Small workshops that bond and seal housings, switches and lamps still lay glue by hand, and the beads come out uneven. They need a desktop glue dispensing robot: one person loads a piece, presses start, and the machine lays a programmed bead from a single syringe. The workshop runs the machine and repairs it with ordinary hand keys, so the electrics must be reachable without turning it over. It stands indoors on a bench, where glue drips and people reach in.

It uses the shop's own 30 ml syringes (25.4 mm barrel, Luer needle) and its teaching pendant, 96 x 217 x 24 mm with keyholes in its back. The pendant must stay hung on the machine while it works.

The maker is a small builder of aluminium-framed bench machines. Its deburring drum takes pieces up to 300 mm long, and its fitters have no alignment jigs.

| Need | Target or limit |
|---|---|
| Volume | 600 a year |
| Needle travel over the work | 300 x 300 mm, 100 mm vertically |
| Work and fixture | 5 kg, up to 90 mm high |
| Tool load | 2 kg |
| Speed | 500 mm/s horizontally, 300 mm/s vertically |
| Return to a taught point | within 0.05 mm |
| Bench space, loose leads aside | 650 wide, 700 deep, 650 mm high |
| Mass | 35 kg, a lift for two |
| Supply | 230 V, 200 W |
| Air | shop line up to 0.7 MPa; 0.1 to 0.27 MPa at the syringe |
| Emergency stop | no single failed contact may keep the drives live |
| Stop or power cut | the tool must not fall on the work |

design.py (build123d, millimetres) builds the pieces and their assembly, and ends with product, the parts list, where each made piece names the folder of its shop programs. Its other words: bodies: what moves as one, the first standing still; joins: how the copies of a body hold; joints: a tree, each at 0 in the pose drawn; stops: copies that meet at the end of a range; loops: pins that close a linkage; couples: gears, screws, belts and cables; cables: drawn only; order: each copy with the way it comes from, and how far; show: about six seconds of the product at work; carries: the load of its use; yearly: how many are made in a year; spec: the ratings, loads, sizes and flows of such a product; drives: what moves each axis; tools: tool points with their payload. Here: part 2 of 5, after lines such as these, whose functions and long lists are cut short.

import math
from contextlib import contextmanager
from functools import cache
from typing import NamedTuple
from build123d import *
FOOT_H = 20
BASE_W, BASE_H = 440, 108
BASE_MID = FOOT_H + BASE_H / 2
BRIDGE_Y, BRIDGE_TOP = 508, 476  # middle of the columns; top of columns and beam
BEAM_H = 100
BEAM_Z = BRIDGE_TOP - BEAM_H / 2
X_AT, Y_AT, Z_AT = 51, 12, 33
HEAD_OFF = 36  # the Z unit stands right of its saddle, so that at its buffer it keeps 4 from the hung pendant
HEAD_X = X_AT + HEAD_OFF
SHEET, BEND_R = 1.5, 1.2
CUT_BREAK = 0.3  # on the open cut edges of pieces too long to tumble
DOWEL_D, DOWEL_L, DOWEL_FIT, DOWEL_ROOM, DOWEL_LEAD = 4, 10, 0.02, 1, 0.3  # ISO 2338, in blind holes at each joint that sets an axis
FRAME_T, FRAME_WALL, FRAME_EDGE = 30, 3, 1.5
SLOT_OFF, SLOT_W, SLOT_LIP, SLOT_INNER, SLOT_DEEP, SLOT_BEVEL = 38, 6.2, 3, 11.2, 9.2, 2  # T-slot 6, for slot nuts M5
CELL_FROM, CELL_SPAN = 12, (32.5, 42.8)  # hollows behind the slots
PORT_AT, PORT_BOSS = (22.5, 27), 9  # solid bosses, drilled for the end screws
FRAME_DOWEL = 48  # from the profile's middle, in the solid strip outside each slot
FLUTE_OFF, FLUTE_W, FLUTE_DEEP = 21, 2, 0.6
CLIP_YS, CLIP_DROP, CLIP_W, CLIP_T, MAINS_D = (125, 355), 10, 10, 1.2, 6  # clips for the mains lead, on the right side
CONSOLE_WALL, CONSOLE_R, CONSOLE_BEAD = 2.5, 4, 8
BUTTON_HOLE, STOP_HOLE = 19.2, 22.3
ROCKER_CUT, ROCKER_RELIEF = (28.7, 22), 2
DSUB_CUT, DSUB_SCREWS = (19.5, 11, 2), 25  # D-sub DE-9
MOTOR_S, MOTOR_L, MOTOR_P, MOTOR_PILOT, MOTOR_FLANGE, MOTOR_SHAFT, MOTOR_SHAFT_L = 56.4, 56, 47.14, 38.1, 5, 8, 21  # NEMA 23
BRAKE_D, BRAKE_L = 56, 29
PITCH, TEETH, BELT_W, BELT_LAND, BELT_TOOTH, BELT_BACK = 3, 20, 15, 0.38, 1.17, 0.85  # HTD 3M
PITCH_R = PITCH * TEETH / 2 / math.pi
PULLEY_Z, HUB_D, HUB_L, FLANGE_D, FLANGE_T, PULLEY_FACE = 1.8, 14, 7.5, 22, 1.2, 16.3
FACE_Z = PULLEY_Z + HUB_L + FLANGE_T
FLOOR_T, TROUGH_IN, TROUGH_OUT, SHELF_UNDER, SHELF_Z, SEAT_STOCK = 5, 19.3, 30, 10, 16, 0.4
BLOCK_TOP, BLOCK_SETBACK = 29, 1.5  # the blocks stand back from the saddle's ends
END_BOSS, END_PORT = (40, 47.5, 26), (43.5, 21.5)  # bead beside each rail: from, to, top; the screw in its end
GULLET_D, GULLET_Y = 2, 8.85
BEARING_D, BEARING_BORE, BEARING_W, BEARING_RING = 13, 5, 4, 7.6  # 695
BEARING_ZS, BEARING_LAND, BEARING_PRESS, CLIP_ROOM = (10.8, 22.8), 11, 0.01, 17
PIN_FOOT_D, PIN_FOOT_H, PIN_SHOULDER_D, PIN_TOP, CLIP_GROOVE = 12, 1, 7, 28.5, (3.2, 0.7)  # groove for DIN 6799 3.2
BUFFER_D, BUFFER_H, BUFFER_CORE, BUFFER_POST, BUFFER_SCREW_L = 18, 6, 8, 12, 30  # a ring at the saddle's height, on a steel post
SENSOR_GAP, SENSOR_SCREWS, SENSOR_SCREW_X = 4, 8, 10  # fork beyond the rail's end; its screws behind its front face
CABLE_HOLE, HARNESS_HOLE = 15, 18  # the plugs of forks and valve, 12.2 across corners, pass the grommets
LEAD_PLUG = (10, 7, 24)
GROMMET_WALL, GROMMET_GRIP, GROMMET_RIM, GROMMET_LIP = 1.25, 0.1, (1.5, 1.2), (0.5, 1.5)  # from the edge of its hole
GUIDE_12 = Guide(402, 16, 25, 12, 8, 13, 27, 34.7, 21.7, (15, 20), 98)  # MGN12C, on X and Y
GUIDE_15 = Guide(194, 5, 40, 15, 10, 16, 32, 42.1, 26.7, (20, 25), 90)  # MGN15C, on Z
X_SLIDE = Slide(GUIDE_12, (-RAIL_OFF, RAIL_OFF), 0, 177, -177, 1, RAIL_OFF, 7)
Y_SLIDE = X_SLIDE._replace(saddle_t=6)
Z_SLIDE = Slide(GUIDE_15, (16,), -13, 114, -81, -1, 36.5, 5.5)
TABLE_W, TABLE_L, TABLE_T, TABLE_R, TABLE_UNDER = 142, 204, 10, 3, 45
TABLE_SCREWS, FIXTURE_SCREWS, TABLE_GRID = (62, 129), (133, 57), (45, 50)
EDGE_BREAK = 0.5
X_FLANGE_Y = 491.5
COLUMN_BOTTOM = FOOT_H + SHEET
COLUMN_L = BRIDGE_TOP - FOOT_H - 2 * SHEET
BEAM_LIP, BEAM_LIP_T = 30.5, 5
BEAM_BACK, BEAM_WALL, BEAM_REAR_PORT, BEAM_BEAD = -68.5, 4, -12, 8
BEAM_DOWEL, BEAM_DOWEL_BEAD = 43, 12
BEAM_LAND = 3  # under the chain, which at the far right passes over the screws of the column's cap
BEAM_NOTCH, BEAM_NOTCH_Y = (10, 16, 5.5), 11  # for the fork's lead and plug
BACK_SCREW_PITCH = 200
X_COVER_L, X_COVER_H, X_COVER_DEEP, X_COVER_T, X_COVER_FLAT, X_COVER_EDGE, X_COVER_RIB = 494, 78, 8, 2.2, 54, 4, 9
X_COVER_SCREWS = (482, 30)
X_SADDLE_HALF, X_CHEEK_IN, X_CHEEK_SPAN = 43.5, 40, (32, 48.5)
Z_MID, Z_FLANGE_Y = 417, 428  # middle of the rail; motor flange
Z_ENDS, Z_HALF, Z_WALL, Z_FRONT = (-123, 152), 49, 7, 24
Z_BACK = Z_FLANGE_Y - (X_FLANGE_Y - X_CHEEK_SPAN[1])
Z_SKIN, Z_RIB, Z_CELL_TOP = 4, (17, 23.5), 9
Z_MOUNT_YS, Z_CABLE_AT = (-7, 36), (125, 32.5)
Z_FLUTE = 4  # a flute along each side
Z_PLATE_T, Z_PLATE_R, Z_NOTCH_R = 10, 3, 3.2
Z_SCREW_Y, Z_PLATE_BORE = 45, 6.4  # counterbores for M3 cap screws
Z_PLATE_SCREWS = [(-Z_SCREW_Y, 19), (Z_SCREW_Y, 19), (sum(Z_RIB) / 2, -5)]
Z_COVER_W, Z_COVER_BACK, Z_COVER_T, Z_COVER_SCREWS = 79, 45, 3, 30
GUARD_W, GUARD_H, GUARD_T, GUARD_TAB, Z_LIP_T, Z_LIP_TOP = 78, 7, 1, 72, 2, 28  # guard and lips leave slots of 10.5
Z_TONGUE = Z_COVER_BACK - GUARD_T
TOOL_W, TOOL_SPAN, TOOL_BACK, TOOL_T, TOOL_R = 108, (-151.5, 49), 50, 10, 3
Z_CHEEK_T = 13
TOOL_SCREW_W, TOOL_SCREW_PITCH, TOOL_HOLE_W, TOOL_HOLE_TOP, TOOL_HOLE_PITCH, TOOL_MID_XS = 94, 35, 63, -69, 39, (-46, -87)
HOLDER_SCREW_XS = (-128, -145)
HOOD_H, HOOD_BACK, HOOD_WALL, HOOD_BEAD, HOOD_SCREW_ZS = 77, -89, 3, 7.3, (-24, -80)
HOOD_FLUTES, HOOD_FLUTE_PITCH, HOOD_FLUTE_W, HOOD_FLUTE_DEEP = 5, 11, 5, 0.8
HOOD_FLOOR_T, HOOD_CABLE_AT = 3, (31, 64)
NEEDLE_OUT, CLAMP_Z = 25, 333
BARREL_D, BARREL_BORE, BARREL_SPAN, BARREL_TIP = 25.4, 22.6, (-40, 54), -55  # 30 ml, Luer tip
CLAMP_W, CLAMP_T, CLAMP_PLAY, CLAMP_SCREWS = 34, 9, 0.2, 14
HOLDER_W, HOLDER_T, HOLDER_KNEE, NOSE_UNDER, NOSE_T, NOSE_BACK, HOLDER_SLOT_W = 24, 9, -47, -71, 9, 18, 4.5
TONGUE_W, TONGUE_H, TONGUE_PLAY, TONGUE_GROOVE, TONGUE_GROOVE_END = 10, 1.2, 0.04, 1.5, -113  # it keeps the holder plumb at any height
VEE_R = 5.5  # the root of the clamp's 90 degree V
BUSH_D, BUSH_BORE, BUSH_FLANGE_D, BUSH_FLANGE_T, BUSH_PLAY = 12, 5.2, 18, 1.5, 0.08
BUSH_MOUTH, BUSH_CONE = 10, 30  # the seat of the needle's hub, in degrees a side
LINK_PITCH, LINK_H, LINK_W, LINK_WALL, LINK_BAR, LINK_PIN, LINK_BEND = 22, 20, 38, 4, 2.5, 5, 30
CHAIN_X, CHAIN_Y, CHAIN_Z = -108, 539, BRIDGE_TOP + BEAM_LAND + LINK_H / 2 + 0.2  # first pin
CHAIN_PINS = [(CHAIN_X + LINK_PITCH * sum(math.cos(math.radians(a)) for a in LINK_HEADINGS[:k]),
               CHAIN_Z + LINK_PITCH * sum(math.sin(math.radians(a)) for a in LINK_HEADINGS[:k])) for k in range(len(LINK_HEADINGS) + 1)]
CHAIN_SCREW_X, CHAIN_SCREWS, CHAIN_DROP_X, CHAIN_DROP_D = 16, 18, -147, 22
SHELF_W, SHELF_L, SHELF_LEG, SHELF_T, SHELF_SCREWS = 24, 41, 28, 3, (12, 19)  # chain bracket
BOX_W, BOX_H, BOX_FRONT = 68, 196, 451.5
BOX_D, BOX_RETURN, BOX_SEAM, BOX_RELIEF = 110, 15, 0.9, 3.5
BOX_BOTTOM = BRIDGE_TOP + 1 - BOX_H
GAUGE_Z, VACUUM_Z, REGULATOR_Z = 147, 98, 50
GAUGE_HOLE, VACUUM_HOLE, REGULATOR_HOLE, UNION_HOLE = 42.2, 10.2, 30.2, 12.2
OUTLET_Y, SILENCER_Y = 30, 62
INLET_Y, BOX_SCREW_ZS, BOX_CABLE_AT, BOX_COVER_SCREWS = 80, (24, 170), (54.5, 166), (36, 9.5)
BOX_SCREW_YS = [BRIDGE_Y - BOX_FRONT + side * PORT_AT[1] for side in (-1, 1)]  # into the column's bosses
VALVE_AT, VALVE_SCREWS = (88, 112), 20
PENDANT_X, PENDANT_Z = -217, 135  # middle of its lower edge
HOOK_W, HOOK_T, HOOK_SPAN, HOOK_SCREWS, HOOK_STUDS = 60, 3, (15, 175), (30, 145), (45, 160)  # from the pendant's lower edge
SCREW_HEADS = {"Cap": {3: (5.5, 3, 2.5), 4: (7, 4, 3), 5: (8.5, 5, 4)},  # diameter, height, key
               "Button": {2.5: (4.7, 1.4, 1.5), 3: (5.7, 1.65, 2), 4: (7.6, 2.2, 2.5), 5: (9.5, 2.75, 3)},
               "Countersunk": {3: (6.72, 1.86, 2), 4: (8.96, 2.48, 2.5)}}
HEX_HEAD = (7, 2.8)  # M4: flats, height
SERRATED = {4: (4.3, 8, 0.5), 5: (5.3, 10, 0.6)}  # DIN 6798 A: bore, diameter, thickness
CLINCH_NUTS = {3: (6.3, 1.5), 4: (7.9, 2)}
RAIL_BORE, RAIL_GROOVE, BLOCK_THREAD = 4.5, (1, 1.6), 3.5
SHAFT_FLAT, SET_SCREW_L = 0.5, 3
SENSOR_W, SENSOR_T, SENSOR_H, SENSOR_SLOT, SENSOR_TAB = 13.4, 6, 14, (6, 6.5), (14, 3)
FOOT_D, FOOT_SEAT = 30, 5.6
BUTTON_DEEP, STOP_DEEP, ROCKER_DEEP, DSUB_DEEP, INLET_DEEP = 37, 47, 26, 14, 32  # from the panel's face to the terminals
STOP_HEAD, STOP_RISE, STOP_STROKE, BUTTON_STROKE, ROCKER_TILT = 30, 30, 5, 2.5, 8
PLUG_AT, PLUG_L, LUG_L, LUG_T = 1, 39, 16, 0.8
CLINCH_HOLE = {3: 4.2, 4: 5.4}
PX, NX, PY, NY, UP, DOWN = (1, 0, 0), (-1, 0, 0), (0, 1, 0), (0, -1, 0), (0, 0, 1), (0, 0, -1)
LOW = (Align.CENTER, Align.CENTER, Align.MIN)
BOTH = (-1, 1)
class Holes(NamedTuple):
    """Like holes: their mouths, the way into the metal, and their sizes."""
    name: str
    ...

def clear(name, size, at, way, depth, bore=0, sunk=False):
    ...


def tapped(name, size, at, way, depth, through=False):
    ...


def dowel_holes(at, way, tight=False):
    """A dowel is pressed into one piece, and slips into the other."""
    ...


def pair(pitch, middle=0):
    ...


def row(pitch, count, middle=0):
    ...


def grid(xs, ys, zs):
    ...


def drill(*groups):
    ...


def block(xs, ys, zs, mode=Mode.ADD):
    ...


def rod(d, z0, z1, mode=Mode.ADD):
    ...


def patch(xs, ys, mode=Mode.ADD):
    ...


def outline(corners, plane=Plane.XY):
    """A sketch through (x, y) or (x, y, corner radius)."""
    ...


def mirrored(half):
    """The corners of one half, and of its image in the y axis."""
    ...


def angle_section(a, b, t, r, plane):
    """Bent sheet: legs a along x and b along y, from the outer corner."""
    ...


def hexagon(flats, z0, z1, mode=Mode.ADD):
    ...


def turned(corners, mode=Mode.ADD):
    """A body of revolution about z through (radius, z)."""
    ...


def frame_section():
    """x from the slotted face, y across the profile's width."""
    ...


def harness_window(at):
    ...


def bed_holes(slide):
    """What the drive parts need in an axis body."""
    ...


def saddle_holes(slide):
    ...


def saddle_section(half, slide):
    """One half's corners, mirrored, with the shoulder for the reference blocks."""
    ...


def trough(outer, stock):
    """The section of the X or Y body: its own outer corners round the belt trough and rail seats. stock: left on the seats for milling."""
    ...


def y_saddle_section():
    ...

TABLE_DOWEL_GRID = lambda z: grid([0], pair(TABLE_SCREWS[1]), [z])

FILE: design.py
Y_SADDLE_HOLES = [tapped("table screws", 4, grid(pair(TABLE_SCREWS[0]), pair(TABLE_SCREWS[1]), [TABLE_UNDER]), DOWN, 8.5), dowel_holes(TABLE_DOWEL_GRID(TABLE_UNDER), DOWN, True)]


def make_y_saddle():
    with BuildPart() as saddle:
        extrude(Plane.YZ * y_saddle_section(), GUIDE_12.saddle_l / 2, both=True)
        drill(*saddle_holes(Y_SLIDE).values(), *Y_SADDLE_HOLES)
    return saddle.part


TABLE_HOLES = [clear("saddle screws", 4, grid(pair(TABLE_SCREWS[0]), pair(TABLE_SCREWS[1]), [TABLE_T]), DOWN, TABLE_T, bore=4.5),
               clear("fixture holes", 4, grid(pair(FIXTURE_SCREWS[0]), pair(FIXTURE_SCREWS[1]), [TABLE_T]), DOWN, TABLE_T, bore=3),
               tapped("fixture grid", 3, grid(row(TABLE_GRID[0], 5), row(TABLE_GRID[1], 3), [TABLE_T]), DOWN, TABLE_T, True)]
TABLE_DOWELS = dowel_holes(TABLE_DOWEL_GRID(0), UP)


def table_outline():
    with BuildSketch() as sketch:
        RectangleRounded(TABLE_L, TABLE_W, TABLE_R)
    return sketch.sketch


def make_table():
    with BuildPart() as table:
        extrude(table_outline(), TABLE_T)
        chamfer(table.faces().filter_by(Plane.XY).edges(), EDGE_BREAK)
        drill(*TABLE_HOLES, TABLE_DOWELS)
    return table.part


# ================================================================ bridge and X axis
BEAM_DOWEL_Z = BEAM_BACK + BEAM_BEAD / 2
COLUMN_WINDOWS = [(0, 0, z - COLUMN_BOTTOM) for z in (BASE_MID, BEAM_Z)]


def column_holes(hand):
    """hand 1: the right column, -1: the left, which also carries air box and pendant."""
    outside, inward, beam_zs = [hand * FRAME_T], (-hand, 0, 0), pair(2 * END_PORT[0], BEAM_Z - COLUMN_BOTTOM)
    ports = lambda z: grid([hand * PORT_AT[0]], pair(2 * PORT_AT[1]), [z])
    holes = [clear("base", 5, grid(outside, pair(2 * SLOT_OFF), pair(2 * SLOT_OFF, BASE_MID - COLUMN_BOTTOM)), inward, FRAME_T - SLOT_DEEP, bore=FRAME_T - CELL_FROM).broken(),
             clear("beam front", 4, grid(outside, [X_FLANGE_Y - END_PORT[1] - BRIDGE_Y], beam_zs), inward, FRAME_T - SLOT_DEEP, bore=FRAME_T - CELL_FROM).broken(),
             clear("beam rear", 4, grid(outside, [X_FLANGE_Y - BEAM_REAR_PORT - BRIDGE_Y], beam_zs), inward, FRAME_T, bore=FRAME_T - FRAME_WALL).broken(),
             tapped("X cover", 4, grid([hand * (X_COVER_SCREWS[0] - BASE_W) / 2], [-BASE_H / 2], pair(X_COVER_SCREWS[1], BEAM_Z - COLUMN_BOTTOM)), PY, BASE_H / 2 - CELL_SPAN[1], True),
             tapped("lower cap", 5, ports(0), UP, 10), tapped("upper cap", 5, ports(COLUMN_L), DOWN, 10),
             dowel_holes(grid([0], pair(2 * FRAME_DOWEL), [BASE_MID + FRAME_DOWEL - COLUMN_BOTTOM])
                         + grid([0], [X_FLANGE_Y - BEAM_DOWEL_Z - BRIDGE_Y], pair(2 * BEAM_DOWEL, BEAM_Z - COLUMN_BOTTOM)), (hand, 0, 0), True)]
    if hand < 0:
        box_y, box_z = BOX_FRONT - BRIDGE_Y, BOX_BOTTOM - COLUMN_BOTTOM
        holes += [tapped("air box", 4, grid(outside, [box_y + y for y in BOX_SCREW_YS], [box_z + z for z in BOX_SCREW_ZS]), inward, 8.5),
                  Holes("valve cable", [(-FRAME_T, box_y + BOX_CABLE_AT[0], box_z + BOX_CABLE_AT[1])], inward, CABLE_HOLE, FRAME_WALL),
                  tapped("hook", 3, grid([-FRAME_T / 2], [-BASE_H / 2], [PENDANT_Z + z - COLUMN_BOTTOM for z in HOOK_SCREWS]), PY, 6)]
    return {h.name: h for h in holes}


def make_column_right():
    with BuildPart() as column:
        extrude(frame_section(), COLUMN_L, dir=UP)
        drill(*column_holes(1).values())
    return column.part


def make_column_left():
    with BuildPart() as column:
        extrude(mirror(frame_section(), Plane.YZ, mode=Mode.PRIVATE), COLUMN_L, dir=UP)
        for at in COLUMN_WINDOWS:
            extrude(harness_window(at), -FRAME_WALL, mode=Mode.SUBTRACT)
        drill(*column_holes(-1).values())
    return column.part


CAP_HOLES = clear("screws", 5, grid([PORT_AT[0]], pair(2 * PORT_AT[1]), [SHEET]), DOWN, SHEET)


def make_column_cap():
    with BuildPart() as cap:
        with BuildSketch():
            RectangleRounded(FRAME_T, BASE_H, FRAME_EDGE, align=(Align.MIN, Align.CENTER))
        extrude(amount=SHEET)
        drill(CAP_HOLES)
    return cap.part


def beam_section(stock=0):
    half = BEAM_H / 2
    inner, boss = half - BEAM_WALL, END_PORT[0] - BEAM_BEAD / 2
    before, behind = pair(-BEAM_BEAD, BEAM_REAR_PORT)
    with BuildSketch() as section:
        add(trough([(inner, SHELF_UNDER), (inner, before), (boss, before), (boss, behind), (inner, behind), (inner, BEAM_BACK + BEAM_BEAD), (half - BEAM_DOWEL_BEAD, BEAM_BACK + BEAM_BEAD),
                    (half - BEAM_DOWEL_BEAD, BEAM_BACK), (half, BEAM_BACK), (half, BEAM_LIP, 1), (half - BEAM_LIP_T, BEAM_LIP), (half - BEAM_LIP_T, END_BOSS[2])], stock))
        patch((half, half + BEAM_LAND), (BEAM_BACK, X_FLANGE_Y - CHAIN_Y + LINK_W / 2 + 1))
    return section.sketch


BACK_SCREW_GRID = lambda z: grid(row(BACK_SCREW_PITCH, 3), pair(BEAM_H - BEAM_BEAD), [z])
BEAM_HOLES = [*[tapped("column screws", 4, grid([side * BASE_W / 2], pair(2 * END_PORT[0]), (END_PORT[1], BEAM_REAR_PORT)), (-side, 0, 0), 10.5) for side in BOTH],
              *[dowel_holes(grid([side * BASE_W / 2], pair(2 * BEAM_DOWEL), [BEAM_DOWEL_Z]), (-side, 0, 0)) for side in BOTH],
              tapped("back screws", 3, BACK_SCREW_GRID(BEAM_BACK), UP, 5.5),
              tapped("chain screws", 3, grid([CHAIN_X - CHAIN_SCREW_X], [BEAM_H / 2 + BEAM_LAND], pair(CHAIN_SCREWS, X_FLANGE_Y - CHAIN_Y)), NY, BEAM_WALL + BEAM_LAND, True),
              Holes("harness", [(CHAIN_DROP_X, BEAM_H / 2 + BEAM_LAND, X_FLANGE_Y - CHAIN_Y)], NY, HARNESS_HOLE, BEAM_WALL + BEAM_LAND)]


def beam_notch():
    deep, wide, r = BEAM_NOTCH
    with BuildSketch() as notch:
        with Locations((-BASE_W / 2, BEAM_NOTCH_Y)):
            RectangleRounded(2 * deep, wide, r)
    return notch.sketch


def make_beam():
    with BuildPart() as beam:
        extrude(Plane.YZ * beam_section(), BASE_W / 2, both=True)
        extrude(beam_notch(), FLOOR_T, mode=Mode.SUBTRACT)
        drill(*bed_holes(X_SLIDE).values(), *BEAM_HOLES)
    return beam.part


BACK_HOLES = clear("screws", 3, BACK_SCREW_GRID(0), UP, SHEET)


def make_beam_back():
    with BuildPart() as back:
        with BuildSketch():
            RectangleRounded(BASE_W - 1, BEAM_H, 1)
        extrude(amount=SHEET)
        chamfer(back.faces().sort_by(Axis.Z)[0].edges(), CUT_BREAK)
        drill(BACK_HOLES)
    return back.part


def x_cover_section():
    half, flat, under = X_COVER_H / 2, X_COVER_FLAT / 2, X_COVER_DEEP - X_COVER_T
    near, far = pair(X_COVER_RIB, X_COVER_SCREWS[1] / 2)
    return outline(mirrored([(flat, X_COVER_DEEP, 40), (half, X_COVER_EDGE + 1, 2), (half, 0), (half - X_COVER_T, 0), (half - X_COVER_T, X_COVER_EDGE - 0.8),
                             (flat, under - 0.3), (far, under), (far, 0), (near, 0), (near, under)]))


X_COVER_HOLES = clear("column screws", 4, grid(pair(X_COVER_SCREWS[0]), pair(X_COVER_SCREWS[1]), [X_COVER_DEEP]), DOWN, X_COVER_DEEP, sunk=True)


def make_x_cover():
    with BuildPart() as cover:
        extrude(Plane.YZ * x_cover_section(), X_COVER_L / 2, both=True)
        chamfer([edge for end in cover.faces().filter_by(Plane.YZ) for edge in end.edges() if abs(edge.center().Y) > X_COVER_H / 2 - 0.1 or edge.center().Z > X_COVER_DEEP - X_COVER_T], CUT_BREAK)
        drill(X_COVER_HOLES)
    return cover.part


def x_saddle_section():
    root, top = X_CHEEK_SPAN
    return saddle_section([(X_SADDLE_HALF, BLOCK_TOP), (X_SADDLE_HALF, root), (BEAM_H / 2, root), (BEAM_H / 2, top), (X_CHEEK_IN, top), (X_CHEEK_IN, X_SLIDE.top)], X_SLIDE)


X_CHEEK_YS = pair(BEAM_H / 2 + X_CHEEK_IN)
X_SADDLE_HOLES = [tapped("Z body screws", 5, grid([HEAD_OFF - y for y in Z_MOUNT_YS], X_CHEEK_YS, [X_CHEEK_SPAN[1]]), DOWN, 9.5),
                  dowel_holes(grid([HEAD_OFF - sum(Z_RIB) / 2], X_CHEEK_YS, [X_CHEEK_SPAN[1]]), DOWN, True)]


def make_x_saddle():
    with BuildPart() as saddle:
        extrude(Plane.YZ * x_saddle_section(), GUIDE_12.saddle_l / 2, both=True)
        drill(*saddle_holes(X_SLIDE).values(), *X_SADDLE_HOLES)
    return saddle.part


# ================================================================ Z axis
Z_SEAT_SPAN = (Z_SLIDE.rails[0] - GUIDE_15.width / 2 - 1, Z_SLIDE.rails[0] + GUIDE_15.width / 2)


def z_body_section(stock=0):
    inner, cell, seat, ledge = Z_HALF - Z_WALL, Z_HALF - Z_SKIN, Z_SLIDE.seat, Z_SLIDE.belt_y - TROUGH_IN
    lip = [(inner + Z_LIP_T, Z_FRONT), (inner + Z_LIP_T, Z_LIP_TOP), (inner, Z_LIP_TOP)]
    with BuildSketch() as section:
        add(outline([(-Z_HALF, Z_BACK, Z_PLATE_R), (Z_HALF, Z_BACK, Z_PLATE_R), (Z_HALF, Z_FRONT, 1), *lip, (inner, SHELF_Z), (Z_SEAT_SPAN[1], SHELF_Z),
                     (Z_SEAT_SPAN[1], seat + stock), (Z_SEAT_SPAN[0], seat + stock), (Z_SEAT_SPAN[0], FLOOR_T), (ledge, FLOOR_T), (ledge, seat), (-inner, seat), *mirrored(lip)[len(lip):], (-Z_HALF, Z_FRONT, 1)]))
        patch((-cell, Z_RIB[0]), (Z_BACK + Z_SKIN, 0), Mode.SUBTRACT)
        patch((Z_RIB[1], cell), (Z_BACK + Z_SKIN, Z_CELL_TOP), Mode.SUBTRACT)
        for side in BOTH:
            patch((side * Z_HALF, side * (Z_HALF - FLUTE_DEEP)), pair(FLUTE_W, Z_FLUTE), Mode.SUBTRACT)
    return section.sketch


Z_MOUNT_XS = [BEAM_Z - Z_MID + x for x in X_CHEEK_YS]
Z_MOUNT_HOLES = [clear("X saddle screws", 5, grid(Z_MOUNT_XS, [y], [z]), DOWN, z - Z_BACK, bore=z - Z_BACK - Z_SKIN) for y, z in zip(Z_MOUNT_YS, (FLOOR_T, SHELF_Z))]
Z_MOUNT_DOWELS = dowel_holes(grid(Z_MOUNT_XS, [sum(Z_RIB) / 2], [Z_BACK]), UP)
Z_CABLE_HOLE = Holes("fork's lead", [(*Z_CABLE_AT, SHELF_Z)], DOWN, CABLE_HOLE, SHELF_Z - Z_BACK)
Z_BODY_END_HOLES = [tapped("end plate screws", 3, [(x, y, z) for y, z in Z_PLATE_SCREWS], way, 7) for x, way in zip(Z_ENDS, (PX, NX))]


def motor_window():
    with BuildSketch(Plane.XY.offset(Z_BACK)) as window:
        with Locations((Z_SLIDE.motor_x, Z_SLIDE.belt_y)):
            RectangleRounded(MOTOR_S + 2, MOTOR_S + 2, 4)
    return window.sketch


def make_z_body():
    with BuildPart() as body:
        extrude(Plane.YZ.offset(Z_ENDS[0]) * z_body_section(), Z_ENDS[1] - Z_ENDS[0], dir=PX)
        extrude(motor_window(), Z_SKIN, mode=Mode.SUBTRACT)
        drill(*bed_holes(Z_SLIDE).values(), *Z_MOUNT_HOLES, Z_MOUNT_DOWELS, Z_CABLE_HOLE, *Z_BODY_END_HOLES)
    return body.part


def z_plate_corners(back):
    """Seen along the travel, as the body's section is: a tongue in front carries the cover."""
    return mirrored([(Z_HALF, back, Z_PLATE_R), (Z_HALF, Z_FRONT, 1), (Z_COVER_W / 2, Z_FRONT, Z_NOTCH_R), (Z_COVER_W / 2, Z_TONGUE)])


HOOD_SCREW_GRID = lambda z: grid(pair(2 * Z_SCREW_Y), HOOD_SCREW_ZS, [z])
Z_TONGUE_HOLES = tapped("cover screws", 3, grid(pair(Z_COVER_SCREWS), [Z_TONGUE], [Z_PLATE_T / 2]), NY, 6.5)
Z_TOP_HOLES = clear("body and hood screws", 3, [(x, y, Z_PLATE_T) for x, y in Z_PLATE_SCREWS] + HOOD_SCREW_GRID(Z_PLATE_T), DOWN, Z_PLATE_T, bore=4)._replace(bore_d=Z_PLATE_BORE)
Z_BOTTOM_HOLES = clear("body screws", 3, [(x, y, 0) for x, y in Z_PLATE_SCREWS], UP, Z_PLATE_T, bore=4)._replace(bore_d=Z_PLATE_BORE)


def z_plate(back, holes):
    with BuildPart() as plate:
        extrude(outline(z_plate_corners(back)), Z_PLATE_T)
        drill(holes, Z_TONGUE_HOLES)
    return plate.part


def make_z_top_plate():
    return z_plate(HOOD_BACK, Z_TOP_HOLES)


def make_z_bottom_plate():
    return z_plate(Z_BACK, Z_BOTTOM_HOLES)


Z_COVER_L = Z_ENDS[1] - Z_ENDS[0] + 2 * Z_PLATE_T
Z_COVER_HOLES = clear("screws", 3, grid(pair(Z_COVER_L - Z_PLATE_T), pair(Z_COVER_SCREWS), [Z_COVER_T]), DOWN, Z_COVER_T, sunk=True)


def make_z_cover():
    with BuildPart() as cover:
        with BuildSketch():
            RectangleRounded(Z_COVER_L, Z_COVER_W, 1)
        extrude(amount=Z_COVER_T)
        drill(Z_COVER_HOLES)
    return cover.part


GUARD_L = Z_ENDS[1] - Z_ENDS[0] - 1
GUARD_HOLES = clear("screws", 3, [(y, x, 0) for x, y, _ in Z_COVER_HOLES.at], UP, GUARD_T)


def make_z_guard():
    """It lies under the cover, and keeps fingers from the belt."""
    half = GUARD_W / 2
    section = mirrored([(half, 0, 2 * GUARD_T), (half, GUARD_H), (half - GUARD_T, GUARD_H), (half - GUARD_T, GUARD_T, GUARD_T)])
    with BuildPart() as guard:
        extrude(outline(section, Plane.XZ), GUARD_L / 2, both=True)
        block(pair(GUARD_TAB), pair(Z_COVER_L), (0, GUARD_T))
        drill(GUARD_HOLES)
    return guard.part


def z_saddle_section():
    half = TOOL_W / 2
    return saddle_section([(half, BLOCK_TOP, 1), (half, TOOL_BACK), (half - Z_CHEEK_T, TOOL_BACK), (half - Z_CHEEK_T, Z_SLIDE.top)], Z_SLIDE)


Z_SADDLE_HOLES = [tapped("tool plate screws", 5, grid(row(TOOL_SCREW_PITCH, 3), pair(TOOL_SCREW_W), [TOOL_BACK]), DOWN, 9.5),
                  dowel_holes(grid([TOOL_SCREW_PITCH / 2], pair(TOOL_SCREW_W), [TOOL_BACK]), DOWN, True)]


def make_z_saddle():
    with BuildPart() as saddle:
        extrude(Plane.YZ * z_saddle_section(), GUIDE_15.saddle_l / 2, both=True)
        drill(*saddle_holes(Z_SLIDE).values(), *Z_SADDLE_HOLES)
    return saddle.part


TOOL_HOLES = [clear("saddle screws", 5, grid([TOOL_SCREW_PITCH * (1 - k) for k in range(4)], pair(TOOL_SCREW_W), [TOOL_T]), DOWN, TOOL_T, bore=5.5),
              tapped("tool holes", 4, grid([TOOL_HOLE_TOP - k * TOOL_HOLE_PITCH for k in range(3)], pair(TOOL_HOLE_W), [TOOL_T]) + grid(TOOL_MID_XS + HOLDER_SCREW_XS, [0], [TOOL_T]), DOWN, TOOL_T, True)]
TOOL_DOWELS = dowel_holes(grid(row(TOOL_SCREW_PITCH, 3, -TOOL_SCREW_PITCH / 2), pair(TOOL_SCREW_W), [0]), UP)  # a pair for each height of the plate


def tool_plate_outline():
    return outline([(x, y, TOOL_R) for x, y in ((TOOL_SPAN[0], -TOOL_W / 2), (TOOL_SPAN[1], -TOOL_W / 2), (TOOL_SPAN[1], TOOL_W / 2), (TOOL_SPAN[0], TOOL_W / 2))])


def tongue_groove():
    start = TOOL_SPAN[0] - TONGUE_W / 2
    with BuildSketch(Plane.XY.offset(TOOL_T)) as groove:
        with Locations(((start + TONGUE_GROOVE_END) / 2, 0)):
            SlotCenterToCenter(TONGUE_GROOVE_END - start, TONGUE_W + TONGUE_PLAY)
    return groove.sketch


def make_tool_plate():
    with BuildPart() as plate:
        extrude(tool_plate_outline(), TOOL_T)
        chamfer(plate.faces().filter_by(Plane.XY).edges(), EDGE_BREAK)
        extrude(tongue_groove(), -TONGUE_GROOVE, mode=Mode.SUBTRACT)
        drill(*TOOL_HOLES, TOOL_DOWELS)
    return plate.part


def hood_section():
    inner, bead = Z_HALF - HOOD_WALL, Z_HALF - HOOD_BEAD
    front, rear = HOOD_SCREW_ZS[0] - HOOD_BEAD / 2, HOOD_SCREW_ZS[1] + HOOD_BEAD / 2
    with BuildSketch() as section:
        add(outline(mirrored([(Z_HALF, HOOD_BACK, Z_PLATE_R), (Z_HALF, Z_BACK), (inner, Z_BACK), (inner, front + HOOD_BEAD), (bead, front + HOOD_BEAD), (bead, front), (inner, front),
                              (inner, rear), (bead, rear), (bead, HOOD_BACK + HOOD_WALL)])))
        with Locations((0, sum(HOOD_SCREW_ZS) / 2)):
            with GridLocations(2 * Z_HALF, HOOD_FLUTE_PITCH, 2, HOOD_FLUTES):
                Rectangle(2 * HOOD_FLUTE_DEEP, HOOD_FLUTE_W, mode=Mode.SUBTRACT)
    return section.sketch


HOOD_BOTTOM = Z_MID + Z_ENDS[1] - HOOD_H
SHELF_AT = (CHAIN_PINS[-1][0] - CHAIN_SCREW_X, Z_FLANGE_Y - HOOD_BACK, CHAIN_PINS[-1][1] - LINK_H / 2)  # top of the chain bracket, at the hood
HOOD_HOLES = [tapped("floor screws", 3, HOOD_SCREW_GRID(0), UP, 6), tapped("top plate screws", 3, HOOD_SCREW_GRID(HOOD_H), DOWN, 7),
              tapped("chain bracket", 3, grid(pair(SHELF_SCREWS[0], HEAD_X - SHELF_AT[0]), [HOOD_BACK], [SHELF_AT[2] - SHELF_SCREWS[1] - HOOD_BOTTOM]), PY, HOOD_WALL, True),
              Holes("cables", [(HOOD_CABLE_AT[0], HOOD_BACK, HOOD_CABLE_AT[1])], PY, HARNESS_HOLE, HOOD_WALL)]


def make_motor_hood():
    with BuildPart() as hood:
        extrude(hood_section(), HOOD_H, dir=UP)
        drill(*HOOD_HOLES)
    return hood.part


HOOD_FLOOR_HOLES = clear("screws", 3, HOOD_SCREW_GRID(0), UP, HOOD_FLOOR_T)


def make_hood_floor():
    with BuildPart() as floor:
        extrude(outline(mirrored([(Z_HALF, HOOD_BACK, Z_PLATE_R), (Z_HALF, Z_BACK - 0.3, 1)])), HOOD_FLOOR_T)
        drill(HOOD_FLOOR_HOLES)
    return floor.part


SHELF_HOLES = [clear("hood screws", 3, grid(pair(SHELF_SCREWS[0]), [SHELF_T], [-SHELF_SCREWS[1]]), NY, SHELF_T),
               tapped("chain screws", 3, grid([0], pair(CHAIN_SCREWS, CHAIN_Y - SHELF_AT[1]), [0]), DOWN, SHELF_T, True)]


def make_chain_bracket():
    with BuildPart() as bracket:
        extrude(angle_section(SHELF_L, -SHELF_LEG, SHELF_T, SHELF_T, Plane.YZ), SHELF_W / 2, both=True)
        drill(*SHELF_HOLES)
    return bracket.part


# ================================================================ syringe holder
def d_outline(width, back):
    """Round in front, about the needle's axis, and square at the back."""
    with BuildSketch() as sketch:
        Circle(width / 2)
        patch(pair(width), (0, back))
    return sketch.sketch


HOLDER_BACK = NEEDLE_OUT + TONGUE_H


def holder_corners(more=0):
    """Seen from the side: spine with its tongue, knee and nose. more: stock in front of the nose."""
    face, top, tip = NEEDLE_OUT - HOLDER_T, NOSE_UNDER + NOSE_T, -HOLDER_W / 2 - more
    knee = HOLDER_KNEE + TONGUE_H * (HOLDER_KNEE - NOSE_UNDER) / (NEEDLE_OUT - NOSE_BACK)
    return [(HOLDER_BACK, 0), (face, 0), (face, HOLDER_KNEE, 8), (NOSE_BACK - HOLDER_T + 3, top, 5.5), (tip, top), (tip, NOSE_UNDER), (NOSE_BACK, NOSE_UNDER, 4), (HOLDER_BACK, knee, 60)]


CLAMP_SCREW_GRID = lambda z: grid(pair(CLAMP_SCREWS), [NEEDLE_OUT - HOLDER_T / 2], [z])
HOLDER_SLOT = clear("slot", 4, grid([0], [NEEDLE_OUT - HOLDER_T], [Z_MID + Z_AT + x - CLAMP_Z for x in HOLDER_SCREW_XS]), PY, HOLDER_T)
HOLDER_BORE = Holes("bush", [(0, 0, NOSE_UNDER)], UP, BUSH_D, NOSE_T)
HOLDER_HOLES = [tapped("clamp screws", 3, CLAMP_SCREW_GRID(0), DOWN, 7.5), tapped("thumb screw", 4, [(0, -HOLDER_W / 2, NOSE_UNDER + NOSE_T / 2)], PY, HOLDER_W / 2 - BUSH_D / 4, True)]


def holder_slot():
    top, bottom = (p[2] for p in HOLDER_SLOT.at)
    with BuildSketch(Plane.XZ.offset(-HOLDER_BACK)) as slot:
        with Locations((0, (top + bottom) / 2 - 2)):
            SlotCenterToCenter(top - bottom + 4, HOLDER_SLOT_W, rotation=90)
    return slot.sketch


def make_syringe_holder():
    with BuildPart() as holder:
        extrude(outline(holder_corners(1), Plane.YZ), HOLDER_W / 2, both=True)
        extrude(d_outline(HOLDER_W, HOLDER_BACK), -NOSE_UNDER, dir=DOWN, mode=Mode.INTERSECT)
        for side in BOTH:
            block((side * TONGUE_W / 2, side * HOLDER_W / 2), (NEEDLE_OUT, HOLDER_BACK), (NOSE_UNDER, 0), Mode.SUBTRACT)
        extrude(holder_slot(), HOLDER_T + TONGUE_H, dir=NY, mode=Mode.SUBTRACT)
        drill(HOLDER_BORE, *HOLDER_HOLES)
    return holder.part


CLAMP_HOLES = [clear("holder screws", 3, CLAMP_SCREW_GRID(CLAMP_T), DOWN, CLAMP_T, bore=3.2), tapped("thumb screw", 4, [(0, -CLAMP_W / 2, CLAMP_T / 2)], PY, CLAMP_W / 2 - BARREL_D / 2 + 1, True)]

def clamp_opening():
    """Round in front and a V behind: the thumb screw presses the barrel on to both flanks, and so on to the needle's axis."""
    r = (BARREL_D + CLAMP_PLAY) / 2
    apex, reach = BARREL_D / math.sqrt(2), r / math.sqrt(2)
    with BuildSketch() as opening:
        with Locations((0, apex - 2 * reach)):
            Circle(r)
        add(outline([(0, apex, VEE_R), (-reach, apex - reach), (0, 0), (reach, apex - reach)]))
    return opening.sketch


def make_syringe_clamp():
    with BuildPart() as clamp:
        extrude(d_outline(CLAMP_W, NEEDLE_OUT), CLAMP_T)
        extrude(clamp_opening(), CLAMP_T, mode=Mode.SUBTRACT)
        drill(*CLAMP_HOLES)
    return clamp.part


def cone_depth(d):
    """How far under its mouth the bush's cone has narrowed to d."""
    return (BUSH_MOUTH - d) / 2 / math.tan(math.radians(BUSH_CONE))


def make_needle_bush():
    """Its cone leads the needle's hub in, centres it without play and gives each new syringe the same height."""
    with BuildPart() as bush:
        rod(BUSH_D - BUSH_PLAY, -NOSE_T, 0)
        chamfer(bush.edges().sort_by(Axis.Z)[0], EDGE_BREAK)
        rod(BUSH_FLANGE_D, 0, BUSH_FLANGE_T)
        turned([(0, -NOSE_T), (BUSH_BORE / 2, -NOSE_T), (BUSH_BORE / 2, BUSH_FLANGE_T - cone_depth(BUSH_BORE)), (BUSH_MOUTH / 2, BUSH_FLANGE_T), (0, BUSH_FLANGE_T)], Mode.SUBTRACT)
    return bush.part


# ================================================================ air box and pendant hook
BOX_LEFT, BOX_BACK, BOX_MID = SHEET + BOX_SEAM - BOX_W, BOX_D - SHEET, -BOX_W / 2
BOX_COVER_GRID = lambda y: grid(pair(BOX_COVER_SCREWS[0], BOX_MID), [y], (BOX_COVER_SCREWS[1], BOX_H - BOX_COVER_SCREWS[1]))
BOX_HOLES = {holes.name: holes for holes in (
    *[Holes(name, [(BOX_MID, 0, z)], PY, d, SHEET) for name, z, d in (("gauge", GAUGE_Z, GAUGE_HOLE), ("vacuum", VACUUM_Z, VACUUM_HOLE), ("regulator", REGULATOR_Z, REGULATOR_HOLE))],
    Holes("top", grid([BOX_MID], (OUTLET_Y, SILENCER_Y), [BOX_H]), DOWN, UNION_HOLE, SHEET),
    Holes("inlet", [(BOX_MID, INLET_Y, 0)], UP, UNION_HOLE, SHEET),
    clear("column", 4, grid([-SHEET], BOX_SCREW_YS, BOX_SCREW_ZS), PX, SHEET),
    Holes("cable", [(-SHEET, *BOX_CABLE_AT)], PX, CABLE_HOLE, SHEET),
    Holes("valve", grid([0], pair(VALVE_SCREWS, VALVE_AT[0]), [VALVE_AT[1]]), NX, CLINCH_HOLE[3], SHEET),
    Holes("cover", BOX_COVER_GRID(BOX_BACK - SHEET), PY, CLINCH_HOLE[3], SHEET))}


def make_air_box():
    """Front, top, bottom and the wall on the column, from the front corner at the column's side."""
    half, outer = BOX_H / 2, BEND_R + SHEET
    section = mirrored([(half, 0, outer), (half, BOX_BACK, outer), (half - BOX_RETURN, BOX_BACK), (half - BOX_RETURN, BOX_BACK - SHEET), (half - SHEET, BOX_BACK - SHEET, BEND_R), (half - SHEET, SHEET, BEND_R)])
    with BuildPart() as box:
        extrude(outline([(y, half + z, *r) for z, y, *r in section], Plane.YZ.offset(BOX_LEFT)), -BOX_RELIEF - BOX_LEFT, dir=PX)
        extrude(angle_section(BOX_LEFT, BOX_BACK - 2 * SHEET, SHEET, BEND_R, Plane.XY.offset(BOX_RELIEF)), BOX_H - 2 * BOX_RELIEF, dir=UP)
        drill(*BOX_HOLES.values())
    return box.part


BOX_COVER_HOLES = clear("screws", 3, BOX_COVER_GRID(BOX_D), NY, SHEET)


def make_air_box_cover():
    with BuildPart() as cover:
        extrude(angle_section(BOX_W - BOX_SEAM, -BOX_D, SHEET, BEND_R, Plane((-BOX_W, BOX_D, 0))), BOX_H, dir=UP)
        drill(BOX_COVER_HOLES)
    return cover.part


HOOK_HOLES = [clear("column screws", 3, grid([-(BASE_W + FRAME_T) / 2 - PENDANT_X], HOOK_SCREWS, [HOOK_T]), DOWN, HOOK_T, sunk=True),
              tapped("studs", 4, grid([0], HOOK_STUDS, [HOOK_T]), DOWN, HOOK_T, True)]


def make_pendant_hook():
    """It backs the pendant behind all its keys. Two mushroom studs on it catch in the pendant's keyholes, and let go only after a lift."""
    with BuildPart() as hook:
        with BuildSketch():
            with Locations((0, sum(HOOK_SPAN) / 2)):
                RectangleRounded(HOOK_W, HOOK_SPAN[1] - HOOK_SPAN[0], 8)
        extrude(amount=HOOK_T)
        drill(*HOOK_HOLES)
    return hook.part


# ================================================================ fasteners
@cache
def make_screw(kind, size, length):
    head_d, head_h, key = SCREW_HEADS[kind][size]
    r, tip, top = size / 2, 0.1 * size, 0 if kind == "Countersunk" else head_h
    head = {"Cap": [(r, 0), (head_d / 2, 0), (head_d / 2, head_h - tip), (head_d / 2 - tip, head_h)],
            "Button": [(r, 0), (head_d / 2, 0), (head_d / 2, 0.75 * head_h, 0.55 * head_h), (0.7 * key, head_h)],
            "Countersunk": [(r, -head_h), (head_d / 2, 0)]}[kind]
    with BuildPart() as screw:
        turned([(0, -length), (r - tip, -length), (r, tip - length), *head, (0, top)])
        hexagon(key, top - 0.6 * head_h, top, Mode.SUBTRACT)
    return screw.part


def make_hex_screw(size, length):
    with BuildPart() as screw:
        turned([(0, -length), (0.4 * size, -length), (size / 2, 0.1 * size - length), (size / 2, 0), (0, 0)])
        hexagon(HEX_HEAD[0], 0, HEX_HEAD[1])
    return screw.part


def make_dowel():
    with BuildPart() as dowel:
        rod(DOWEL_D, 0, DOWEL_L)
        chamfer(dowel.edges().filter_by(GeomType.CIRCLE), 0.4)
    return dowel.part


def make_serrated_washer(size):
    """Its teeth bite through paint and anodising."""
    bore, d, thickness = SERRATED[size]
    with BuildPart() as washer:
        with BuildSketch():
            Circle(d / 2)
            Circle(bore / 2, mode=Mode.SUBTRACT)
            with PolarLocations(d / 2, 8):
                Rectangle(d / 5, 0.3, mode=Mode.SUBTRACT)
        extrude(amount=thickness)
    return washer.part


CLIP_HOLE = clear("screw", 4, [(0, 0, 2 * CLIP_T)], DOWN, 2 * CLIP_T)


def make_cable_clip():
    """A P-clip, from its screw."""
    r = MAINS_D / 2 + CLIP_T
    with BuildPart() as clip:
        with BuildSketch(Plane.XZ):
            patch((-CLIP_W / 2, CLIP_DROP), (0, 2 * CLIP_T))
            with Locations((CLIP_DROP, r)):
                Circle(r)
                Circle(MAINS_D / 2, mode=Mode.SUBTRACT)
        extrude(amount=CLIP_W / 2, both=True)
        drill(CLIP_HOLE)
    return clip.part


def make_lead_plug():
    """Plug and socket of a lead, latched together."""
    width, height, length = LEAD_PLUG
    with BuildPart() as plug:
        block(pair(width), pair(height), (-length / 2, 0))
        block(pair(width - 1.5), pair(height - 1.5), (0, length / 2))
        block(pair(3), (0, height / 2 + 1), (-3, 6))
        rod(3, -length / 2, length / 2, Mode.SUBTRACT)
    return plug.part


def make_set_screw():
    with BuildPart() as screw:
        turned([(0, -SET_SCREW_L), (1, -SET_SCREW_L), (1.5, 0.5 - SET_SCREW_L), (1.5, 0), (0, 0)])
        hexagon(1.5, -1.2, 0, Mode.SUBTRACT)
    return screw.part


def make_thumb_screw():
    with BuildPart() as screw:
        turned([(0, -8), (1.6, -8), (2, -7.6), (2, 0), (4.5, 0), (4.5, 3.5), (3.8, 4.2), (0, 4.2)])
        with PolarLocations(4.5, 18):
            Cylinder(0.35, 4.2, align=LOW, mode=Mode.SUBTRACT)
    return screw.part


def make_nut(thread, flats, height):
    with BuildPart() as nut:
        hexagon(flats, 0, height)
        rod(thread, 0, height, Mode.SUBTRACT)
    return nut.part


def make_ring_nut(thread, d, height):
    with BuildPart() as nut:
        rod(d, 0, height)
        with PolarLocations(d / 2, 12):
            Cylinder(0.04 * d, height, align=LOW, mode=Mode.SUBTRACT)
        rod(thread, 0, height, Mode.SUBTRACT)
    return nut.part


def make_clinch_nut(size):
    d, height = CLINCH_NUTS[size]
    with BuildPart() as nut:
        rod(d, 0, height)
        rod(CLINCH_HOLE[size], -0.9, 0)
        rod(size, -0.9, height, Mode.SUBTRACT)
    return nut.part


def make_sleeve(bore, d, length):
    """A standoff, a spacer, a washer, a buffer or its core, or one ring of a bearing."""
    with BuildPart() as sleeve:
        rod(d, 0, length)
        rod(bore, 0, length, Mode.SUBTRACT)
    return sleeve.part


def make_earth_stud():
    with BuildPart() as stud:
        rod(4, 0, 12)
        chamfer(stud.edges().sort_by(Axis.Z)[-1], 0.45)
    return stud.part


def make_ring_terminal():
    with BuildPart() as lug:
        rod(8, 0, LUG_T)
        block((0, LUG_L), pair(4), (0, LUG_T))
        block((LUG_L / 2, LUG_L), pair(4), (0, 4))
        rod(4.3, 0, LUG_T, Mode.SUBTRACT)
    return lug.part


def make_slot_nut():
    with BuildPart() as nut:
        extrude(outline(mirrored([(3.5, -5), (5.3, -3.2), (5.3, 0), (2.95, 0), (2.95, 0.9)]), Plane.YZ.offset(-6)), 17, dir=PX)
        with Locations((9, 0, -4.7)):
            Sphere(1.5)
        rod(5, -5, 1, Mode.SUBTRACT)
    return nut.part


def make_e_clip():
    with BuildPart() as clip:
        rod(7, 0, 0.6)
        rod(CLIP_GROOVE[0], 0, 0.6, Mode.SUBTRACT)
        block((-4, 0), pair(2.7), (0, 0.6), Mode.SUBTRACT)
    return clip.part


def make_foot():
    with BuildPart() as foot:
        turned([(2.75, 0), (FOOT_D / 2, 0), (FOOT_D / 2 - 2, -FOOT_H, 1.5), (5.5, -FOOT_H), (5.5, -FOOT_SEAT), (2.75, -FOOT_SEAT)])
    return foot.part


# ================================================================ bought drive parts
def rail_section(guide, play=0):
    half, (deep, wide), mid = guide.width / 2 + play, RAIL_GROOVE, guide.height - 2.5
    return outline(mirrored([(half, 0), (half, mid - wide + play), (half - deep, mid), (half, mid + wide - play), (half, guide.height + play)]), Plane.YZ)


def rail_holes(guide):
    return clear("screws", 3, grid(row(guide.pitch, guide.holes), [0], [guide.height]), DOWN, guide.height, bore=RAIL_BORE)


def make_rail(guide):
    with BuildPart() as rail:
        extrude(rail_section(guide), guide.length / 2, both=True)
        drill(rail_holes(guide))
    return rail.part


def block_holes(guide):
    return Holes("saddle screws", grid(pair(guide.block_holes[0]), pair(guide.block_holes[1]), [guide.total]), DOWN, 3, BLOCK_THREAD, False, 3, BLOCK_THREAD)


def make_rail_block(guide):
    under = guide.height - 5
    with BuildPart() as carriage:
        block(pair(guide.steel_l), pair(guide.block_w), (under, guide.total))
        block(pair(guide.block_l), pair(guide.block_w - 0.6), (under, guide.total - 0.4))  # ball returns and wipers
        extrude(rail_section(guide, 0.04), guide.block_l / 2, both=True, mode=Mode.SUBTRACT)
        drill(block_holes(guide))
    return carriage.part


MOTOR_HOLES = Holes("screws", grid(pair(MOTOR_P), pair(MOTOR_P), [-MOTOR_FLANGE]), UP, 4.6, MOTOR_FLANGE)
MOTOR_SOCKET = (-MOTOR_S / 2 - 6, 5 - MOTOR_L)  # y of its mouth, z of its middle
ROTOR_D, ROTOR_SPAN = 35, (-44, -12)


def make_motor_stator():
    with BuildPart() as stator:
        with BuildSketch():
            RectangleRounded(MOTOR_S, MOTOR_S, 4)
        extrude(amount=-MOTOR_L)
        with BuildSketch(Plane.XY.offset(-MOTOR_FLANGE)):
            with GridLocations(MOTOR_S, MOTOR_S, 2, 2):
                RectangleRounded(18.4, 18.4, 4)
        extrude(amount=-MOTOR_L, mode=Mode.SUBTRACT)
        rod(MOTOR_PILOT, 0, 1.6)
        block(pair(16), (MOTOR_SOCKET[0], 0), pair(10, MOTOR_SOCKET[1]))
        rod(ROTOR_D + 0.4, ROTOR_SPAN[0] - 1, ROTOR_SPAN[1] + 1, Mode.SUBTRACT)
        rod(MOTOR_SHAFT + 0.06, 3 - MOTOR_L, 1.6, Mode.SUBTRACT)
        drill(MOTOR_HOLES)
    return stator.part


def make_motor_rotor():
    with BuildPart() as rotor:
        rod(MOTOR_SHAFT, 3.1 - MOTOR_L, MOTOR_SHAFT_L)
        chamfer(rotor.edges().sort_by(Axis.Z)[-1], 0.5)
        rod(ROTOR_D, *ROTOR_SPAN)
        block(pair(MOTOR_SHAFT), (MOTOR_SHAFT / 2 - SHAFT_FLAT, MOTOR_SHAFT), (3.5, MOTOR_SHAFT_L), Mode.SUBTRACT)
    return rotor.part


def make_motor_brake():
    with BuildPart() as brake:
        rod(BRAKE_D, -BRAKE_L, 0)
        chamfer(brake.edges().sort_by(Axis.Z)[0], 1)
        rod(BRAKE_D, -9, -8.5, Mode.SUBTRACT)  # the armature's air gap
        rod(BRAKE_D - 14, -9, -8.5)
    return brake.part


WHEEL_TOP = FACE_Z + PULLEY_FACE + FLANGE_T
SET_SCREW_Z = PULLEY_Z + HUB_L / 2
SET_SCREW_HOLES = [Holes("set screw", [(-HUB_D / 2 * way[0], -HUB_D / 2 * way[1], SET_SCREW_Z)], way, 3, HUB_D / 2 - 3, True, 3, HUB_D / 2 - MOTOR_SHAFT / 2) for way in (NY, NX)]


def toothed_wheel():
    with BuildSketch(Plane.XY.offset(FACE_Z)) as teeth:
        Circle(PITCH_R - BELT_LAND)
        with PolarLocations(GULLET_Y, TEETH, 180 / TEETH):
            Circle(GULLET_D / 2, mode=Mode.SUBTRACT)
    extrude(teeth.sketch, PULLEY_FACE)
    rod(FLANGE_D, FACE_Z - FLANGE_T, FACE_Z)
    rod(FLANGE_D, WHEEL_TOP - FLANGE_T, WHEEL_TOP)


def make_pulley():
    with BuildPart() as pulley:
        toothed_wheel()
        rod(HUB_D, PULLEY_Z, PULLEY_Z + HUB_L)
        rod(MOTOR_SHAFT + 0.02, PULLEY_Z, WHEEL_TOP, Mode.SUBTRACT)
        drill(*SET_SCREW_HOLES)
    return pulley.part


def make_idler_wheel():
    with BuildPart() as wheel:
        toothed_wheel()
        rod(BEARING_LAND, 0, WHEEL_TOP, Mode.SUBTRACT)
        rod(BEARING_D - BEARING_PRESS, 0, BEARING_ZS[0] + BEARING_W, Mode.SUBTRACT)
        rod(BEARING_D - BEARING_PRESS, BEARING_ZS[1], WHEEL_TOP, Mode.SUBTRACT)
        rod(CLIP_ROOM, WHEEL_TOP - FLANGE_T, WHEEL_TOP, Mode.SUBTRACT)
    return wheel.part


def belt_length(slide):
    return 2 * (slide.motor_x - slide.idler_x) + PITCH * TEETH


def make_belt(slide):
    """From the idler's axis."""
    span, wrap = slide.motor_x - slide.idler_x, PITCH * TEETH / 2

    def point(along, out):
        half, along = divmod(along, span + wrap)
        turn = max(along - span, 0) / PITCH_R
        x, y = min(along, span) + (PITCH_R + out) * math.sin(turn), (PITCH_R + out) * math.cos(turn)
        return (span - x, -y) if half else (x, y)

    root, tip = 0.03 - BELT_LAND, 0.05 - BELT_LAND - BELT_TOOTH
    with BuildPart() as belt:
        with BuildSketch():
            with Locations((span / 2, 0)):
                SlotCenterToCenter(span, 2 * (PITCH_R + BELT_BACK))
            add(outline([point((k + 0.5) * PITCH + along, out) for k in range(belt_length(slide) // PITCH) for along, out in ((-0.85, root), (-0.5, tip), (0.5, tip), (0.85, root))]), mode=Mode.SUBTRACT)
        extrude(amount=BELT_W / 2, both=True)
    return belt.part


SENSOR_HOLES = clear("screws", 3, grid([-SENSOR_SCREW_X], pair(SENSOR_SCREWS), [SENSOR_TAB[1]]), DOWN, SENSOR_TAB[1])


def make_home_sensor():
    with BuildPart() as sensor:
        block((-SENSOR_T, 0), pair(SENSOR_W), (0, SENSOR_H))
        block((-SENSOR_TAB[0], 0), pair(SENSOR_W), (0, SENSOR_TAB[1]))
        block((-SENSOR_T, 0), pair(SENSOR_SLOT[0]), (SENSOR_H - SENSOR_SLOT[1], SENSOR_H), Mode.SUBTRACT)
        drill(SENSOR_HOLES)
    return sensor.part


def make_grommet(hole, wall):
    """Its rim lies on the wall, and its lip springs out behind it."""
    bore, neck, rim, lip = (hole / 2 + more for more in (-GROMMET_WALL, GROMMET_GRIP, GROMMET_RIM[0], GROMMET_LIP[0]))
    top, end = GROMMET_RIM[1], -wall - GROMMET_LIP[1]
    with BuildPart() as grommet:
        turned([(bore, top), (rim, top), (rim, 0), (neck, 0), (neck, -wall), (lip, -wall), (lip - 1, end), (bore, end)])
    return grommet.part


BUFFER_HOLE = clear("screw", 5, [(0, 0, BUFFER_H)], DOWN, BUFFER_H)


# ================================================================ cable chain: x from the pin, z toward the inside of the bend
LINK_INSIDE, LINK_PLAY, LINK_CHEEK, LINK_SAG = LINK_W - 2 * LINK_WALL, 0.2, 4, 3


def link_walls(side_view, pin_x=None, eye_x=None):
    """Two walls, thinned outside round the pins and inside round the eyes, where the next link laps over them."""
    lap, half = LINK_W / 2 - LINK_WALL / 2, LINK_W / 2
    for side in BOTH:
        across = lambda x, y: Plane((x, side * y, 0), x_dir=PX, z_dir=(0, side, 0))
        extrude(Plane.XZ.offset(-side * LINK_INSIDE / 2) * side_view, LINK_WALL, dir=(0, side, 0))
        for x, toward, y0, y1 in ((pin_x, 1, lap - LINK_PLAY / 2, half), (eye_x, -1, LINK_INSIDE / 2, lap + LINK_PLAY / 2)):
            if x is not None:
                with BuildSketch(across(x, y0)) as relief:
                    Circle(LINK_H / 2 + 0.3)
                    patch((0, toward * LINK_CHEEK), pair(LINK_H + 1))
                extrude(relief.sketch, y1 - y0, mode=Mode.SUBTRACT)
                with Locations(across(x, lap - LINK_PLAY / 2)):
                    Cylinder((LINK_PIN + (0 if toward > 0 else LINK_PLAY)) / 2, half - lap + LINK_PLAY / 2, align=LOW, mode=Mode.ADD if toward > 0 else Mode.SUBTRACT)


def link_side(xs):
    with BuildSketch() as side:
        with Locations((sum(xs) / 2, 0)):
            SlotCenterToCenter(xs[1] - xs[0], LINK_H)
    return side.sketch


def make_chain_link():
    with BuildPart() as link:
        link_walls(link_side((0, LINK_PITCH)), 0, LINK_PITCH)
        for side, gap in ((1, LINK_CHEEK), (-1, 0.5)):
            zs = (side * LINK_H / 2, side * (LINK_H / 2 - LINK_BAR))
            block((gap, LINK_PITCH - gap), pair(LINK_INSIDE - 2 * LINK_PLAY), zs)
            block(pair(7, LINK_PITCH / 2), pair(LINK_INSIDE), zs)
    return link.part


CHAIN_FLOOR = (BRIDGE_TOP + BEAM_LAND - CHAIN_Z, LINK_BAR - LINK_H / 2)
FIXED_END_HOLES = clear("screws", 3, grid([-CHAIN_SCREW_X], pair(CHAIN_SCREWS), [CHAIN_FLOOR[1]]), DOWN, CHAIN_FLOOR[1] - CHAIN_FLOOR[0])
MOVING_END_HOLES = clear("screws", 3, grid([CHAIN_SCREW_X], pair(CHAIN_SCREWS), [LINK_H / 2 - LINK_BAR]), UP, LINK_BAR)
FIXED_END_L, MOVING_END_L = 54, 28


def make_chain_fixed_end():
    half = LINK_H / 2
    with BuildPart() as end:
        link_walls(outline([(half, -half, half - 0.1), (half, half, half - 0.1), (-FIXED_END_L, half, LINK_H - 3), (-FIXED_END_L, -half)]), eye_x=0)
        block((-FIXED_END_L, -half - 1), pair(LINK_W), CHAIN_FLOOR)
        drill(FIXED_END_HOLES, Holes("harness", [(CHAIN_DROP_X - CHAIN_X, 0, CHAIN_FLOOR[0])], UP, CHAIN_DROP_D, LINK_H))
    return end.part


def make_chain_moving_end():
    half = LINK_H / 2
    with BuildPart() as end:
        link_walls(outline([(-half, -half, half - 0.1), (MOVING_END_L, -half, half), (MOVING_END_L, half), (-half, half, half - 0.1)]), pin_x=0)
        block((half + 1, MOVING_END_L), pair(LINK_W), (half - LINK_BAR, half))
        drill(MOVING_END_HOLES)
    return end.part


# ================================================================ controls: z = 0 is the panel's face
def make_button_body():
    with BuildPart() as body:
        turned([(0, -30), (8.5, -30), (8.5, -16), (9.5, -16), (9.5, 0), (11, 0), (11, 1.2), (10.2, 2), (7.35, 2), (7.35, -0.5 - BUTTON_STROKE), (0, -0.5 - BUTTON_STROKE)])
        for x in row(4.75, 3):
            block(pair(0.5, x), pair(2.8), (-BUTTON_DEEP, -30))
    return body.part


def make_button_cap():
    with BuildPart() as cap:
        turned([(0, -0.5), (7.25, -0.5), (7.25, 2.3, 0.4), (0, 2.3)])
    return cap.part


def make_stop_collar():
    """The yellow disc, with a guard over the head's upper half."""
    with BuildPart() as collar:
        rod(50, 0, 1.5)
        rod(STOP_HEAD + 7, 0, 6)
        rod(STOP_HEAD + 2, 1.5, 6, Mode.SUBTRACT)
        with BuildSketch():
            Circle(STOP_HEAD / 2 + 3.5)
            Circle(STOP_HEAD / 2 + 1, mode=Mode.SUBTRACT)
            patch(pair(50), (0, -25), Mode.SUBTRACT)
        extrude(amount=21)
        rod(STOP_HOLE, 0, 1.5, Mode.SUBTRACT)
    return collar.part


def make_stop_body():
    with BuildPart() as body:
        turned([(0, -13), (11, -13), (11, 1.5), (14.75, 1.5), (14.75, 8, 1.2), (9.1, 8), (9.1, 2 - STOP_STROKE), (0, 2 - STOP_STROKE)])
    return body.part


def make_stop_head():
    with BuildPart() as head:
        turned([(0, 2), (9, 2), (9, 8 + STOP_STROKE), (STOP_HEAD / 2, 8 + STOP_STROKE, 1.5), (STOP_HEAD / 2, STOP_RISE, 11), (0, STOP_RISE)])
    return head.part


def make_stop_contacts():
    with BuildPart() as contacts:
        block(pair(29.5), pair(29.5), (-19, -13))
        fillet(contacts.edges().filter_by(Axis.Z), 2)
        for x in pair(10):
            block(pair(9.7, x), pair(38), (-STOP_DEEP, -19))
    return contacts.part


def make_rocker_housing():
    end = ROCKER_CUT[0] / 2
    with BuildPart() as housing:
        block(pair(31), pair(25), (0, 2.2))
        fillet(housing.edges().filter_by(Axis.Z), 1)
        chamfer(housing.faces().sort_by(Axis.Z)[-1].edges(), 0.5)
        block(pair(ROCKER_CUT[0] - 0.3), pair(ROCKER_CUT[1] - 0.3), (-17, 0))
        extrude(outline(mirrored([(end - 0.2, -CONSOLE_WALL), (end + 0.5, -CONSOLE_WALL), (end - 0.2, -11)]), Plane.XZ), 5, both=True)  # its two barbs
        block(pair(25), pair(18.6), (-5.6, 2.2), Mode.SUBTRACT)
        for x, y, _ in grid((0, 10), pair(11), [0]):
            block(pair(0.8, x), pair(6.3, y), (-ROCKER_DEEP, -17))
    return housing.part


def make_rocker():
    """About its pivot."""
    rise = 1.4 + 12 * math.tan(math.radians(ROCKER_TILT))
    with BuildPart() as rocker:
        extrude(outline([(0, 1.4), (11.7, rise), (12.1, -2), (-12.1, -2), (-11.7, rise)], Plane.XZ), 9.26, both=True)
    return rocker.part


def dsub_outline(inset):
    return outline(mirrored([(7.3 - inset, inset - 4.6, 2.4 - inset), (8.9 - inset, 4.6 - inset, 2.4 - inset)]))


DSUB_THREADS = Holes("posts", grid(pair(DSUB_SCREWS), [0], [-CONSOLE_WALL]), DOWN, 3, 4, True, 3, 4)


def make_dsub_shell():
    with BuildPart() as shell:
        block(pair(30.8), pair(12.5), (-CONSOLE_WALL - 1, -CONSOLE_WALL))
        fillet(shell.edges().filter_by(Axis.Z), 1)
        with Locations(*grid(pair(DSUB_SCREWS), [0], [-CONSOLE_WALL - 4])):
            Cylinder(2.6, 3, align=LOW)
        extrude(Pos(0, 0, -8) * dsub_outline(0), 11.5)
        extrude(Pos(0, 0, -8) * dsub_outline(0.5), 11.5, mode=Mode.SUBTRACT)
        drill(DSUB_THREADS)
    return shell.part


def make_dsub_insert():
    pins = grid(row(2.77, 5), [1.42], [3.7]) + grid(row(2.77, 4), [-1.42], [3.7])
    with BuildPart() as insert:
        extrude(Pos(0, 0, -DSUB_DEEP) * dsub_outline(0.5), DSUB_DEEP + 3.7)
        drill(Holes("contacts", pins, DOWN, 1.2, 5))
    return insert.part
